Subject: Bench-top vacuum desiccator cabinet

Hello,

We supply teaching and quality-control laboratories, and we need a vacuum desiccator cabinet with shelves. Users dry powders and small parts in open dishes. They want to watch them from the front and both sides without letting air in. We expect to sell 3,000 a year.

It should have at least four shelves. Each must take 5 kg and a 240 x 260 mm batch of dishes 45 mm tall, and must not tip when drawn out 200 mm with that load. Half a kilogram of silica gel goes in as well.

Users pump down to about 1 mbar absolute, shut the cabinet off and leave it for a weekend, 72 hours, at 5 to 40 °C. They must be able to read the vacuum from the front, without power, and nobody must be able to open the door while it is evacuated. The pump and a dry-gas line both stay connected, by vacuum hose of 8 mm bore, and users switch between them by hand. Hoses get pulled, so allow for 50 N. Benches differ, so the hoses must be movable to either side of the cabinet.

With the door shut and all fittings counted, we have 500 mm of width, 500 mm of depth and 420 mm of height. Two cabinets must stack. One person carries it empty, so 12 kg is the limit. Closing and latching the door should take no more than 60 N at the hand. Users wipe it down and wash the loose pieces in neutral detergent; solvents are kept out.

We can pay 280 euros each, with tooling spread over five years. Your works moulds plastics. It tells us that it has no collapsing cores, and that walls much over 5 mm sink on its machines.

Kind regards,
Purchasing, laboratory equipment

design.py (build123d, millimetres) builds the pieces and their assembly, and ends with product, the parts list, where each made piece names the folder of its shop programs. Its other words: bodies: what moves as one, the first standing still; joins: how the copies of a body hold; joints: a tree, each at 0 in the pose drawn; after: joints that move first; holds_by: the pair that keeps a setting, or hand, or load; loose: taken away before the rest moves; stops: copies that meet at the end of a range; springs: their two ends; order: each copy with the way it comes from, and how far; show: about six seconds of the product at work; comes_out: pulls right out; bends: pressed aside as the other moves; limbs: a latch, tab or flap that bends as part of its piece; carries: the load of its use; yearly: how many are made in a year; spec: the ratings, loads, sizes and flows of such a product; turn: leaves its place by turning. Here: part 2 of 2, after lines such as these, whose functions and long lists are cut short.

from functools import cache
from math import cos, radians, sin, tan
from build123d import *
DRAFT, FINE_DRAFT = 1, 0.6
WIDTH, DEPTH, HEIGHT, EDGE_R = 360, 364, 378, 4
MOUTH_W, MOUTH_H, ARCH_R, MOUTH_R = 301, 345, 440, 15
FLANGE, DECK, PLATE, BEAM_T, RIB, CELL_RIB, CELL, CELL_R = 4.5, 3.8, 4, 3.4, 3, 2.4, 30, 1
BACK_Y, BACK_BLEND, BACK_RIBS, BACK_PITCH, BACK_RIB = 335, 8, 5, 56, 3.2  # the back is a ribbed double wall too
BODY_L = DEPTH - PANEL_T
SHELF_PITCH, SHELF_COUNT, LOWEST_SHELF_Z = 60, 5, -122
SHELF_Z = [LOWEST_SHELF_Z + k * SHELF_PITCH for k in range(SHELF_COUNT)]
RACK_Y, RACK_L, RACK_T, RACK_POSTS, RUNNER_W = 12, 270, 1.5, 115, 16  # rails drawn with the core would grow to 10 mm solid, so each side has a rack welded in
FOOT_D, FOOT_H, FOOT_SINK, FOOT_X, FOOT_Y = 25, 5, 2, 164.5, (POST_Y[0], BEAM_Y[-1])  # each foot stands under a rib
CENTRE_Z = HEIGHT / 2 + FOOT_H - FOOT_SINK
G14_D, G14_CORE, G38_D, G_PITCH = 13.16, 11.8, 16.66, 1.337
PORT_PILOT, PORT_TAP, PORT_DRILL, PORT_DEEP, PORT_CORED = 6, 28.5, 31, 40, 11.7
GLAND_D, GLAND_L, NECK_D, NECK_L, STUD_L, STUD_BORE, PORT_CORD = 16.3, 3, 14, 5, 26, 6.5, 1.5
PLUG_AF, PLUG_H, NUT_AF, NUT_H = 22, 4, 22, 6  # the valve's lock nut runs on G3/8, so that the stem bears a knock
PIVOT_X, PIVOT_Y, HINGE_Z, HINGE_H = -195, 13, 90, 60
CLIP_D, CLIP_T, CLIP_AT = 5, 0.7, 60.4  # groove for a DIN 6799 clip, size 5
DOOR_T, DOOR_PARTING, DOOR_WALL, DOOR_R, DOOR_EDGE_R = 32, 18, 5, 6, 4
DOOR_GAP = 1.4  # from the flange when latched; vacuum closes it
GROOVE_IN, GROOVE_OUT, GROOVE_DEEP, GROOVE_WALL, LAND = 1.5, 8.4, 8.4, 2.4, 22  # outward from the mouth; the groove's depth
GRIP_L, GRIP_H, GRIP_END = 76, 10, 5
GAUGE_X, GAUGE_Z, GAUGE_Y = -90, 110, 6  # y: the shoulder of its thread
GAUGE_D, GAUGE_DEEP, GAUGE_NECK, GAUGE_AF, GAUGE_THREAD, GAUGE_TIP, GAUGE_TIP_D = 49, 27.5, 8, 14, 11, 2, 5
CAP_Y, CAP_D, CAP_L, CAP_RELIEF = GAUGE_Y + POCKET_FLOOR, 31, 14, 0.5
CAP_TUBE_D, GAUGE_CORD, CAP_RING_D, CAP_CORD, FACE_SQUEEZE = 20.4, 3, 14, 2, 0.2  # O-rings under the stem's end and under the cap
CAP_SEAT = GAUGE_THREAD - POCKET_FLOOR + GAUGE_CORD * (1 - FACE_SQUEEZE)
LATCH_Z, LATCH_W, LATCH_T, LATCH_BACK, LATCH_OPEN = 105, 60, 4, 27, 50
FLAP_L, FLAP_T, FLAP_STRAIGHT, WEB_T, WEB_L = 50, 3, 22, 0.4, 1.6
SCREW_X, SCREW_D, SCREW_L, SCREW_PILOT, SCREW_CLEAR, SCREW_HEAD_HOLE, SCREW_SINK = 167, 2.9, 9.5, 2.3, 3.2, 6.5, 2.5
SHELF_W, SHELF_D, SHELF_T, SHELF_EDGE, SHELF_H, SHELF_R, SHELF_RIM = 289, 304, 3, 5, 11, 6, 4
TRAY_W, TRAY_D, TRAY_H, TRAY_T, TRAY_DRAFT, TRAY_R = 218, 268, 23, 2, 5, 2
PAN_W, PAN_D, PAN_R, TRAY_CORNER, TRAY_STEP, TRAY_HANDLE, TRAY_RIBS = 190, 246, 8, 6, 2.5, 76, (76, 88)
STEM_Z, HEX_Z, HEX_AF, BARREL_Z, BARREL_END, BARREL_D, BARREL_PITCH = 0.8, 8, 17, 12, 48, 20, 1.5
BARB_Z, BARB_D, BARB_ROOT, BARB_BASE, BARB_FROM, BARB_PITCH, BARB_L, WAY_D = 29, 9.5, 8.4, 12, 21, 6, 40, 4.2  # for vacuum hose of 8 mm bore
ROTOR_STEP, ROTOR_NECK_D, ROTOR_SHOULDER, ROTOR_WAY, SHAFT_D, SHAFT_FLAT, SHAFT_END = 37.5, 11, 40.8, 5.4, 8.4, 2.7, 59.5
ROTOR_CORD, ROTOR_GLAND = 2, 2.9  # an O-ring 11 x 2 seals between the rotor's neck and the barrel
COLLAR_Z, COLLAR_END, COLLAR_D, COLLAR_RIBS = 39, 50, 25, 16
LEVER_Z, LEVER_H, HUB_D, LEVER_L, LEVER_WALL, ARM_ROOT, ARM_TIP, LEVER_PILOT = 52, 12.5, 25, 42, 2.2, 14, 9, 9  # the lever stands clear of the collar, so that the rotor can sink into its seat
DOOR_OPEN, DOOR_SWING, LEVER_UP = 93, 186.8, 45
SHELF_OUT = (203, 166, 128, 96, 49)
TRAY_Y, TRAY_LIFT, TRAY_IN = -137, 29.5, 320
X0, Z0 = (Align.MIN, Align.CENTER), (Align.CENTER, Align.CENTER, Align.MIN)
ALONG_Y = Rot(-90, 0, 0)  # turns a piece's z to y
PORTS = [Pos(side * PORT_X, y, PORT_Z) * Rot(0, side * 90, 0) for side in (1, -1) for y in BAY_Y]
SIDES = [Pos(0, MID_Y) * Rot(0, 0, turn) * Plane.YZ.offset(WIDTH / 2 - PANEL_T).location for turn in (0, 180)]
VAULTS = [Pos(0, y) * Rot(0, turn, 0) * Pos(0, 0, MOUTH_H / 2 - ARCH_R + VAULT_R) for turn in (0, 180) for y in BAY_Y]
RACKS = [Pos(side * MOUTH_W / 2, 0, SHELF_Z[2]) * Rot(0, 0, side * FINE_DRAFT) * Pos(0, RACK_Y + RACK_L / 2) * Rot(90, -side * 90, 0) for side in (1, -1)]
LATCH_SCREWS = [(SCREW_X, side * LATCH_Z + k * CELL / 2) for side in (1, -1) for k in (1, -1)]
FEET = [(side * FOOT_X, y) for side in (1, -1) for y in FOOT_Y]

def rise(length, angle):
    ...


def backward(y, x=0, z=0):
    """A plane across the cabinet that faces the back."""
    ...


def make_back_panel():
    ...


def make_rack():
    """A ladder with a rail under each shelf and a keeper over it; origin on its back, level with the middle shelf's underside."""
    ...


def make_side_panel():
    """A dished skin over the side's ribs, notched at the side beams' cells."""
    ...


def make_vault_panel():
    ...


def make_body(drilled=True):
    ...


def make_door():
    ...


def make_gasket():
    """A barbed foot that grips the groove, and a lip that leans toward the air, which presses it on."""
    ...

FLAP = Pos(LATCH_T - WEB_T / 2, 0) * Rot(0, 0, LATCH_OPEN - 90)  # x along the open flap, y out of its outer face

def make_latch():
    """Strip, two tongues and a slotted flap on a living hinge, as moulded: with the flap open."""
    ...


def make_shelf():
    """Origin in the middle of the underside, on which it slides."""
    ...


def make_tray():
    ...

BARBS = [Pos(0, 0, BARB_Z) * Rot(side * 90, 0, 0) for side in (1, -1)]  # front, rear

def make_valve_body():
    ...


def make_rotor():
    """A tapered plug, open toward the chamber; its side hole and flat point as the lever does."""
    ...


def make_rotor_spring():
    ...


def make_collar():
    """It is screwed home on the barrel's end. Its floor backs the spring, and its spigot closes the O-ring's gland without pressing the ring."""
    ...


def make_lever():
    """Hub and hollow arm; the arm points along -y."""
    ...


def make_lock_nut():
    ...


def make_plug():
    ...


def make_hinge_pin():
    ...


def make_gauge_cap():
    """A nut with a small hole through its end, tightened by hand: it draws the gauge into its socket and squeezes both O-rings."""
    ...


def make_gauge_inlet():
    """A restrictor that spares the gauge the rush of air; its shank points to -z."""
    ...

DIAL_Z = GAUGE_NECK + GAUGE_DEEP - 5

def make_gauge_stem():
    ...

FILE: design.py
def make_gauge_case():
    with BuildPart() as case:
        with Locations((0, 0, GAUGE_NECK)):
            Cylinder(GAUGE_D / 2 - 1, GAUGE_DEEP, align=Z0)
        fillet(case.edges().group_by(Axis.Z)[0], 2)
        with Locations((0, 0, DIAL_Z - 1)):
            Cylinder(GAUGE_D / 2, 6, align=Z0)
        fillet(case.edges().group_by(Axis.Z)[-1], 0.9)
        with Locations((0, 0, DIAL_Z)):
            Cylinder(GAUGE_D / 2 - 2.5, 5, align=Z0, mode=Mode.SUBTRACT)
    return case.part


def make_gauge_dial():
    with BuildPart() as dial:
        with BuildSketch(Plane.XY.offset(DIAL_Z)):
            Circle(GAUGE_D / 2 - 2.6)
            for radius, count, size in ((18.9, 51, (1.5, 0.25)), (18.1, 11, (3, 0.6))):
                with PolarLocations(radius, count, -45, 270, endpoint=True):
                    Rectangle(*size, mode=Mode.SUBTRACT)
        extrude(amount=0.5)
    return dial.part


def make_gauge_pointer():
    with BuildPart() as pointer:
        with BuildSketch(Plane.XY.offset(DIAL_Z + 0.7)):
            Circle(2.5)
            Polygon((-1.2, -6.4), (1.2, -6.4), (0.2, 17.6), (-0.2, 17.6), rotation=-135, align=None)
        extrude(amount=0.5)
    return pointer.part


def make_o_ring(bore, cord):
    with BuildPart() as ring:
        Torus((bore + cord) / 2, cord / 2)
    return ring.part


def make_screw():
    with BuildPart() as screw:
        with BuildSketch(Plane.XZ):
            Polygon((0, 2.4), (1.8, 2.4), (2.75, 1.4), (2.75, 0), (SCREW_D / 2, 0), (SCREW_D / 2, 2.3 - SCREW_L), (0.3, -SCREW_L), (0, -SCREW_L), align=None)
        revolve(axis=Axis.Z)
        with Locations((0, 0, 1.2)), PolarLocations(0, 2, 0, 180):
            Box(3, 0.7, 2, align=Z0, mode=Mode.SUBTRACT)
    return screw.part


def make_clip():
    with BuildPart() as clip:
        with BuildSketch():
            Circle(5.5)
            Circle(CLIP_D / 2, mode=Mode.SUBTRACT)
            Rectangle(6, 4.1, align=X0, mode=Mode.SUBTRACT)
        extrude(amount=CLIP_T)
    return clip.part


def make_foot():
    with BuildPart() as foot:
        Cone(0.84 * FOOT_D / 2, FOOT_D / 2, FOOT_H, align=(Align.CENTER, Align.CENTER, Align.MAX))
    return foot.part


# Places
BODY = Pos(0, 0, CENTRE_Z)
DOOR = Pos(PIVOT_X, PIVOT_Y, CENTRE_Z) * Rot(0, 0, -DOOR_OPEN) * Pos(-PIVOT_X, -PIVOT_Y - DOOR_GAP)
GAUGE = DOOR * Pos(GAUGE_X, GAUGE_Y, GAUGE_Z) * Rot(90, 0, 0)
CAP = DOOR * Pos(GAUGE_X, CAP_Y, GAUGE_Z) * ALONG_Y
VALVE = BODY * PORTS[0]
ROTOR = VALVE * Rot(0, 0, -LEVER_UP)
LATCHES = [BODY * Pos(WIDTH / 2, 0, z) for z in (LATCH_Z, -LATCH_Z)]
PINS = [BODY * Pos(PIVOT_X, PIVOT_Y, z + HINGE_H / 2 + 0.05) for z in (HINGE_Z, -HINGE_Z)]
SHELVES = [BODY * Pos(0, BACK_Y - SHELF_D / 2 - out, z) for z, out in zip(SHELF_Z, SHELF_OUT)]

if __name__ == "__main__":
    shelf, latch, screw, plug, pin, clip, foot = make_shelf(), make_latch(), make_screw(), make_plug(), make_hinge_pin(), make_clip(), make_foot()
    port_ring, side_panel, vault_panel, rack = make_o_ring(NECK_D, PORT_CORD), make_side_panel(), make_vault_panel(), make_rack()
    assembly = Compound(children=[
        BODY * make_body(),  # Body-1
        *[BODY * place * side_panel for place in SIDES],  # Side panel
        *[BODY * place * vault_panel for place in VAULTS],  # Vault panel
        BODY * backward(BODY_L).location * make_back_panel(),  # Back panel-1
        *[BODY * place * rack for place in RACKS],  # Shelf rack
        *[Pos(x, y, FOOT_H) * foot for x, y in FEET],  # Foot
        DOOR * make_door(),  # Door-1
        DOOR * make_gasket(),  # Door gasket-1
        *[place * pin for place in PINS],  # Hinge pin
        *[place * Pos(0, 0, -CLIP_AT - CLIP_T) * clip for place in PINS],  # Pin clip
        *[place * latch for place in LATCHES],  # Latch
        *[BODY * Pos(x, SCREW_SINK, z) * Rot(90, 0, 0) * screw for x, z in LATCH_SCREWS],  # Latch screw
        GAUGE * make_gauge_stem(),  # Gauge stem-1
        GAUGE * make_gauge_case(),  # Gauge case-1
        GAUGE * make_gauge_dial(),  # Gauge dial-1
        GAUGE * make_gauge_pointer(),  # Gauge pointer-1
        CAP * make_gauge_cap(),  # Gauge cap-1
        CAP * Pos(0, 0, CAP_SEAT - GAUGE_CORD * (1 - FACE_SQUEEZE) / 2) * make_o_ring(GAUGE_TIP_D, GAUGE_CORD),  # Gauge O-ring-1
        CAP * Pos(0, 0, -CAP_CORD * (1 - FACE_SQUEEZE) / 2) * make_o_ring(CAP_RING_D, CAP_CORD),  # Cap O-ring-1
        CAP * Pos(0, 0, CAP_L) * make_gauge_inlet(),  # Gauge inlet-1
        VALVE * make_valve_body(),  # Valve body-1
        VALVE * make_lock_nut(),  # Lock nut-1
        VALVE * make_collar(),  # Valve collar-1
        ROTOR * make_rotor(),  # Valve rotor-1
        VALVE * Pos(0, 0, ROTOR_STEP + ROTOR_GLAND / 2) * make_o_ring(ROTOR_NECK_D, ROTOR_CORD),  # Rotor O-ring-1
        VALVE * Pos(0, 0, ROTOR_SHOULDER) * make_rotor_spring(),  # Rotor spring-1
        ROTOR * make_lever(),  # Valve lever-1
        ROTOR * Pos(0, 0, SHAFT_END + LEVER_WALL) * screw,  # Lever screw-1
        *[BODY * place * plug for place in PORTS[1:]],  # Port plug
        *[BODY * place * Pos(0, 0, -GLAND_L / 2 - 0.3) * port_ring for place in PORTS],  # Port O-ring
        *[place * shelf for place in SHELVES],  # Shelf
        Pos(0, TRAY_Y) * make_tray(),  # Desiccant tray-1
    ])


def copies(piece, count):
    return [f"{piece}-{k + 1}" for k in range(count)]


def point(place, x=0, y=0, z=0):
    return [round(v, 3) for v in (place * Pos(x, y, z)).position]


def thread(male, d, pitch, start, end):
    return {"male": male, "d": d, "pitch": pitch, "from": start, "to": end}


def act(name, joint, start, end, grip, at, by, curve, source="worked"):
    return {"act": name, "joint": joint, "from": start, "to": end, "grip": grip, "at": at, "hold": "Body-1", "by": by, "curve": curve, "source": source}


def turn_valve(name, start, end):
    """Newtons at the lever's tip: the greased rotor breaks away, then runs."""
    way = 1 if end > start else -1
    return act(name, "valve", start, end, "Valve lever-1", point(ROTOR, y=5 - LEVER_L, z=LEVER_Z + LEVER_H / 2),
               [["Rotor O-ring-1", "Valve rotor-1"], ["Valve rotor-1", "Valve body-1"]], [[start, 0], [start + 2 * way, 8], [start + 8 * way, 6], [end, 6]])


STUD_THREAD = thread(True, G14_D, G_PITCH, [0, 0, -STUD_L], [0, 0, -NECK_L])
THREADS = {
    "Body": [thread(False, G14_D, G_PITCH, point(port, z=-PORT_PILOT), point(port, z=-PORT_TAP)) for port in PORTS],
    "Gauge cap": [thread(False, G14_D, G_PITCH, [0, 0, 0], [0, 0, CAP_SEAT])],
    "Valve body": [STUD_THREAD, thread(True, G38_D, G_PITCH, [0, 0, STEM_Z], [0, 0, HEX_Z]), thread(True, BARREL_D, BARREL_PITCH, [0, 0, BARREL_END], [0, 0, COLLAR_Z - 2])],
    "Valve collar": [thread(False, BARREL_D, BARREL_PITCH, [0, 0, COLLAR_Z], [0, 0, BARREL_END])],
    "Lock nut": [thread(False, G38_D, G_PITCH, [0, 0, 0], [0, 0, NUT_H])],
    "Port plug": [STUD_THREAD],
}
GAUGE_UNIT = "back-entry pressure gauge 50, vacuum -1 to 0 bar, G1/4"
WHITE, NATURAL = "#f4f1e4 plastic", "#eef0ee plastic"
OUTWARD = [-sin(radians(DOOR_OPEN)), -cos(radians(DOOR_OPEN)), 0]  # from the open door's outer face
INWARD = [-v for v in OUTWARD]
ALONG_FLOOR = [0, cos(radians(FINE_DRAFT)), sin(radians(FINE_DRAFT))]
SHELVES_IN = {f"shelf {k + 1}": out for k, out in enumerate(SHELF_OUT)}
LATCH_JOINTS = ("upper latch", "lower latch")
LATCH_SET = list(zip(LATCH_JOINTS, copies("Latch", 2), LATCHES))
FRONT_OPEN, SHUT, REAR_OPEN = -LEVER_UP, 90 - LEVER_UP, 180 - LEVER_UP
DOOR_BACK = DOOR_OPEN - DOOR_SWING
DOOR_SEATED = DOOR_OPEN + DOOR_GAP / radians(MOUTH_W / 2 + GROOVE_IN - PIVOT_X)  # pressed home on the gasket
DOOR_PUSH, DOOR_PULL = (point(DOOR, WIDTH / 2 + GRIP_H - 4, y) for y in (-DOOR_PARTING - RIB, -DOOR_PARTING))  # the two faces of the finger ledge
FLAP_GRIP, SEAL, HINGE = FLAP_L - 3, ["Door gasket-1", "Body-1"], ["Door-1", "Hinge pin-1"]

product = {
    "name": "Vacuum desiccator cabinet",
    "yearly": 3000,
    "pieces": {
        "Body": {"folder": "body", "material": "PC", "finish": "clear", "threads": THREADS["Body"]},
        "Side panel": {"folder": "side_panel", "material": "PC", "finish": "clear"},
        "Vault panel": {"folder": "vault_panel", "material": "PC", "finish": "clear"},
        "Back panel": {"folder": "back_panel", "material": "PC", "finish": "clear"},
        "Shelf rack": {"folder": "shelf_rack", "material": "PC", "finish": "clear"},
        "Door": {"folder": "door", "material": "PC", "finish": "clear"},
        "Door gasket": {"folder": "door_gasket", "material": "silicone", "finish": "#4a4658 rubber"},
        "Hinge pin": {"folder": "hinge_pin", "material": "stainless steel 304", "finish": "stainless steel"},
        "Latch": {"folder": "latch", "material": "PP", "finish": NATURAL},
        "Shelf": {"folder": "shelf", "material": "PC", "finish": "clear blue"},
        "Desiccant tray": {"folder": "desiccant_tray", "material": "PP", "finish": "#f7f6ee plastic"},
        "Gauge cap": {"folder": "gauge_cap", "material": "PC", "finish": "clear", "threads": THREADS["Gauge cap"]},
        "Gauge inlet": {"folder": "gauge_inlet", "material": "stainless steel 316", "finish": "stainless steel"},
        "Valve body": {"folder": "valve_body", "material": "PP", "finish": WHITE, "threads": THREADS["Valve body"]},
        "Valve rotor": {"folder": "valve_rotor", "material": "HDPE", "finish": WHITE},
        "Rotor spring": {"folder": "rotor_spring", "material": "stainless steel 304", "finish": "stainless steel"},
        "Valve collar": {"folder": "valve_collar", "material": "PP", "finish": WHITE, "threads": THREADS["Valve collar"]},
        "Valve lever": {"folder": "valve_lever", "material": "PP", "finish": WHITE},
        "Lock nut": {"folder": "lock_nut", "material": "PP", "finish": WHITE, "threads": THREADS["Lock nut"]},
        "Port plug": {"folder": "port_plug", "material": "PP", "finish": NATURAL, "threads": THREADS["Port plug"]},
        "Gauge stem": {"bought": GAUGE_UNIT, "material": "brass", "finish": "brass", "grams": 32,
                       "threads": [thread(True, G14_D, G_PITCH, [0, 0, 0], [0, 0, -GAUGE_THREAD])]},
        "Gauge case": {"bought": GAUGE_UNIT, "material": "mild steel S235", "finish": "black paint", "grams": 59},
        "Gauge dial": {"bought": GAUGE_UNIT, "material": "aluminium", "finish": "white paint", "grams": 2.4},
        "Gauge pointer": {"bought": GAUGE_UNIT, "material": "aluminium", "finish": "black paint", "grams": 0.23},
        "Gauge O-ring": {"bought": "ORING 5x3", "material": "rubber FKM"},
        "Cap O-ring": {"bought": "ORING 14x2", "material": "rubber FKM"},
        "Rotor O-ring": {"bought": "ORING 11x2", "material": "rubber FKM"},
        "Port O-ring": {"bought": "ORING 14x1.5", "material": "rubber FKM"},
        "Latch screw": {"bought": "TAPPING 2.9x9.5", "material": "stainless steel 304", "finish": "stainless steel"},
        "Lever screw": {"bought": "TAPPING 2.9x9.5", "material": "stainless steel 304", "finish": "stainless steel"},
        "Pin clip": {"bought": "DIN6799 5", "material": "stainless spring steel 301", "finish": "stainless steel"},
        "Foot": {"bought": "FOOT 25x5", "finish": "grey rubber"},
    },
    "bodies": {
        "cabinet": ["Body-1"],
        "door": ["Door-1", "Door gasket-1", "Gauge stem-1", "Gauge case-1", "Gauge dial-1", "Gauge cap-1", "Gauge O-ring-1", "Cap O-ring-1", "Gauge inlet-1"],
        "pointer": ["Gauge pointer-1"],
        "rotor": ["Valve rotor-1", "Valve lever-1", "Lever screw-1"],
        "tray": ["Desiccant tray-1"],
        **{name: [copy] for name, copy in zip(SHELVES_IN, copies("Shelf", SHELF_COUNT))},
    },
    # the inlet is pushed in warm, so that the cap flows into its knurl and groove
    "joins": [["Door gasket-1", "Door-1", "press"], ["Gauge inlet-1", "Gauge cap-1", "press"], *[[foot, "Body-1", "glue"] for foot in copies("Foot", 4)],
              # panels and racks are welded ultrasonically along every rib, edge and runner; the beads and interference that melt away are left out
              *[[panel, "Body-1", "weld"] for panel in copies("Side panel", 2) + copies("Vault panel", 4) + ["Back panel-1"] + copies("Shelf rack", 2)]],
    "joints": [
        *[{"name": name, "type": "slide", "on": "cabinet", "moves": name, "at": point(place), "axis": [0, 1, 0], "range": [out - BACK_Y, out], "comes_out": True}
          for (name, out), place in zip(SHELVES_IN.items(), SHELVES)],
        # the tray has no pivot: a hand lifts it to the sloping floor
        {"name": "tray", "type": "turn-slide", "on": "cabinet", "moves": "tray", "at": [0, -TRAY_LIFT / rise(1, FINE_DRAFT), 0], "axis": ALONG_FLOOR, "about": [1, 0, 0],
         "range": {"slide": [0, TRAY_IN], "turn": [0, FINE_DRAFT]}, "loose": True, "after": {**SHELVES_IN, "tray.turn": FINE_DRAFT}},
        # latched, the door stands at DOOR_OPEN; vacuum draws it straight in along the knuckles' slots
        {"name": "door", "type": "hinge", "on": "cabinet", "moves": "door", "at": [PIVOT_X, PIVOT_Y, CENTRE_Z], "axis": [0, 0, 1], "range": [DOOR_BACK, DOOR_SEATED],
         "after": SHELVES_IN, "holds_by": "hand"},
        {"name": "valve", "type": "hinge", "on": "cabinet", "moves": "rotor", "at": point(VALVE, z=BARB_Z), "axis": [-1, 0, 0], "holds_by": ["Rotor O-ring-1", "Valve rotor-1"]},
        {"name": "pointer", "type": "hinge", "on": "door", "moves": "pointer", "at": point(GAUGE, z=DIAL_Z), "axis": INWARD, "range": [-270, 0], "holds_by": "load"},
    ],
    # one hand holds the door on its gasket while the other folds each flap, which cams over its catch's bead; the gasket then springs back against the flaps
    "limbs": [{"name": name, "of": copy, "box": [[LATCH_T + 0.05, -FLAP_L, -LATCH_W], [FLAP_L, 0.2, LATCH_W]], "at": point(place * FLAP), "axis": [0, 0, -1],
               "range": [0, LATCH_OPEN], "after": {**SHELVES_IN, "door": DOOR_SEATED}, "holds_by": [copy, "Door-1"]} for name, copy, place in LATCH_SET],
    "stops": [*[{"joint": name, "at": out, "between": [copy, "Body-1"]} for (name, out), copy in zip(SHELVES_IN.items(), copies("Shelf", SHELF_COUNT))],
              *[{"joint": "door", "at": end, "between": ["Door-1", copy]} for end, copy in ((DOOR_BACK, "Side panel-2"), (DOOR_SEATED, "Body-1"))]],
    "bends": [SEAL],
    "springs": [{"copy": "Rotor spring-1", "from": ["cabinet", point(VALVE, z=BARREL_END)], "to": ["rotor", point(VALVE, z=ROTOR_SHOULDER)]}],
    "order": [
        {"put": ["Body-1"]},
        *[{"put": [rack], "from": [0, -1, 0], "travel": RACK_Y + RACK_L} for rack in copies("Shelf rack", 2)],
        *[{"put": [panel], "from": [side, 0, 0], "travel": 20} for panel, side in zip(copies("Side panel", 2), (1, -1))],
        *[{"put": [panel], "from": [0, 0, side], "travel": 40} for panel, side in zip(copies("Vault panel", 4), (1, 1, -1, -1))],
        {"put": ["Back panel-1"], "from": [0, 1, 0], "travel": 20},
        {"put": copies("Foot", 4), "from": [0, 0, -1], "travel": 10},
        {"group": "valve", "steps": [
            {"put": ["Valve body-1"]},
            {"put": ["Lock nut-1"], "from": [-1, 0, 0], "travel": 35},
            {"put": ["Port O-ring-1"], "from": [-1, 0, 0], "travel": 30},
            {"put": ["Valve rotor-1"], "from": [1, 0, 0], "travel": 35},
            {"put": ["Rotor O-ring-1"], "from": [1, 0, 0], "travel": 25},
            {"put": ["Rotor spring-1"], "from": [1, 0, 0], "travel": 20},
            {"put": ["Valve collar-1"], "from": [1, 0, 0], "travel": 25},
            {"put": ["Valve lever-1"], "from": [1, 0, 0], "travel": 12},
            {"put": ["Lever screw-1"], "from": [1, 0, 0], "travel": 15}]},
        {"put": ["@valve"], "from": [1, 0, 0], "travel": 35},
        *[step for k, side in enumerate((1, -1, -1)) for step in (
            {"group": f"plug {k + 1}", "steps": [{"put": [f"Port plug-{k + 1}"]}, {"put": [f"Port O-ring-{k + 2}"], "from": [-side, 0, 0], "travel": 30}]},
            {"put": [f"@plug {k + 1}"], "from": [side, 0, 0], "travel": 35})],
        {"put": copies("Latch", 2), "from": [1, 0, 0], "travel": 30},
        {"put": copies("Latch screw", 4), "from": [0, -1, 0], "travel": 20},
        {"group": "cap", "steps": [
            {"put": ["Gauge cap-1"]},
            {"put": ["Gauge inlet-1"], "from": INWARD, "travel": 12},
            {"put": ["Gauge O-ring-1"], "from": OUTWARD, "travel": 15}]},
        {"group": "door", "steps": [
            {"put": ["Door-1"]},
            {"put": ["Gauge stem-1", "Gauge case-1", "Gauge dial-1", "Gauge pointer-1"], "from": OUTWARD, "travel": 65},
            {"put": ["Cap O-ring-1"], "from": INWARD, "travel": 20},
            {"put": ["@cap"], "from": INWARD, "travel": 20},
            {"put": ["Door gasket-1"], "from": INWARD, "travel": 45}]},
        {"put": ["@door"], "from": [-1, 0, 0], "travel": 60},
        {"put": copies("Hinge pin", 2), "from": [0, 0, 1], "travel": 70},
        {"put": copies("Pin clip", 2), "from": [-1, 0, 0], "travel": 20},
        {"put": copies("Shelf", SHELF_COUNT), "from": [0, -1, 0], "travel": BACK_Y},
        {"put": ["Desiccant tray-1"], "from": [0, -1, 0], "travel": 200},
    ],
    "show": [
        {"move": SHELVES_IN, "seconds": 1},
        {"move": {"tray.turn": FINE_DRAFT}, "seconds": 0.3},
        {"move": {"tray.slide": TRAY_IN}, "seconds": 0.9},
        {"move": {"door": DOOR_SEATED}, "seconds": 1.3},
        {"move": {name: LATCH_OPEN for name in LATCH_JOINTS}, "seconds": 0.6},
        {"move": {"valve": REAR_OPEN}, "seconds": 0.7},
        {"move": {"pointer": -265}, "seconds": 1.2},
        {"move": {"valve": SHUT}, "seconds": 0.5},
    ],
    "carries": [{"on": [copy], "newtons": 50} for copy in copies("Shelf", SHELF_COUNT)],
    "spec": {
        "grams": 10800, "size": [None, None, 381], "bar": 1, "range_c": [5, 40], "meets": ["water"],
        "wetted": ["Body-1", "Door-1", "Door gasket-1", "Desiccant tray-1", "Gauge stem-1", "Gauge cap-1", "Gauge inlet-1", "Gauge O-ring-1", "Cap O-ring-1", "Valve body-1", "Valve rotor-1",
                   "Rotor O-ring-1", *copies("Shelf", SHELF_COUNT), *copies("Shelf rack", 2), *copies("Port plug", 3), *copies("Port O-ring", 4)],  # by the samples' vapour, not by liquid
        "mates": [["Body-1", "G1/4"], ["Gauge cap-1", "G1/4"]],
        # each 1 bar is a vacuum inside, so the air presses from outside
        "loads": [{"in": "Body-1", "bar": 1}, {"on": "Valve body-1", "newtons": 50, "way": [0, -1, 0], "at": point(VALVE * BARBS[1], z=BARB_L)}],
        "flows": [{"of": "air", "bar": 1, "in": point(VALVE * barb, z=BARB_L - 1), "out": point(VALVE, z=-PORT_DEEP - 2), "open": {"valve": way}, "shut": {"valve": SHUT}, "bore": 4}
                  for barb, way in zip(BARBS, (FRONT_OPEN, REAR_OPEN))],
        "acts": [
            act("drawer", "shelf 3", 0, SHELF_OUT[2], "Shelf-3", point(SHELVES[2], y=-SHELF_D / 2, z=SHELF_EDGE / 2), [["Shelf-3", "Shelf rack-1"], ["Shelf-3", "Shelf rack-2"]],
                [[0, 2.2], [10, 1.6], [SHELF_OUT[2] - 1, 1.6], [SHELF_OUT[2], 3]]),
            act("push tray in", "tray.slide", 0, TRAY_IN, "Desiccant tray-1", [0, TRAY_Y - TRAY_D / 2 + 2, TRAY_H - TRAY_STEP - 1], [["Desiccant tray-1", "Body-1"]], [[0, 0.5], [TRAY_IN, 0.4]]),
            act("door", "door", 0, DOOR_SEATED, "Door-1", DOOR_PUSH, [HINGE, SEAL], [[0, 0.2], [DOOR_OPEN - 3, 0.2], [DOOR_OPEN - 0.4, 5], [DOOR_OPEN - 0.2, 21], [DOOR_OPEN, 21], [DOOR_SEATED, 45]]),
            *[act("lid latch", joint, 0, LATCH_OPEN, copy, point(place * FLAP, FLAP_GRIP), [[copy, "Door-1"], SEAL], [[0, 0], [32, 1.5], [38, 7], [43, 16], [48, 8], [49, 0], [LATCH_OPEN, 1.5]])
              for joint, copy, place in LATCH_SET],
            {"act": "hose on barb", "mate": "vacuum hose, 8 mm bore", "from": 0, "to": 3 * BARB_PITCH, "grip": "Valve body-1", "at": point(VALVE * BARBS[1], z=BARB_L), "hold": "Body-1",
             "by": ["the hose's stretch over the barbs"], "curve": [[k * BARB_PITCH, newtons] for k, newtons in enumerate((0, 20, 32, 45))], "source": "usual values"},
            turn_valve("open to the pump", SHUT, REAR_OPEN),
            turn_valve("isolate", REAR_OPEN, SHUT),
            turn_valve("vent", SHUT, FRONT_OPEN),
            *[act("lid latch open", joint, LATCH_OPEN, 0, copy, point(place * FLAP, FLAP_GRIP, WEB_T / 2 - FLAP_T), [[copy, "Door-1"], SEAL], [[LATCH_OPEN, 0], [48, 24], [47, 8], [38, 2], [34, 0], [0, 0]])
              for joint, copy, place in LATCH_SET],
            act("door open", "door", DOOR_OPEN, 0, "Door-1", DOOR_PULL, [HINGE, SEAL, "the lip's cling to the flange"],
                [[DOOR_OPEN, -10], [DOOR_OPEN - 0.4, 0], [DOOR_OPEN - 0.6, 10], [DOOR_OPEN - 3, 0.2], [0, 0.2]], "worked; the cling is a guess"),
        ],
    },
}
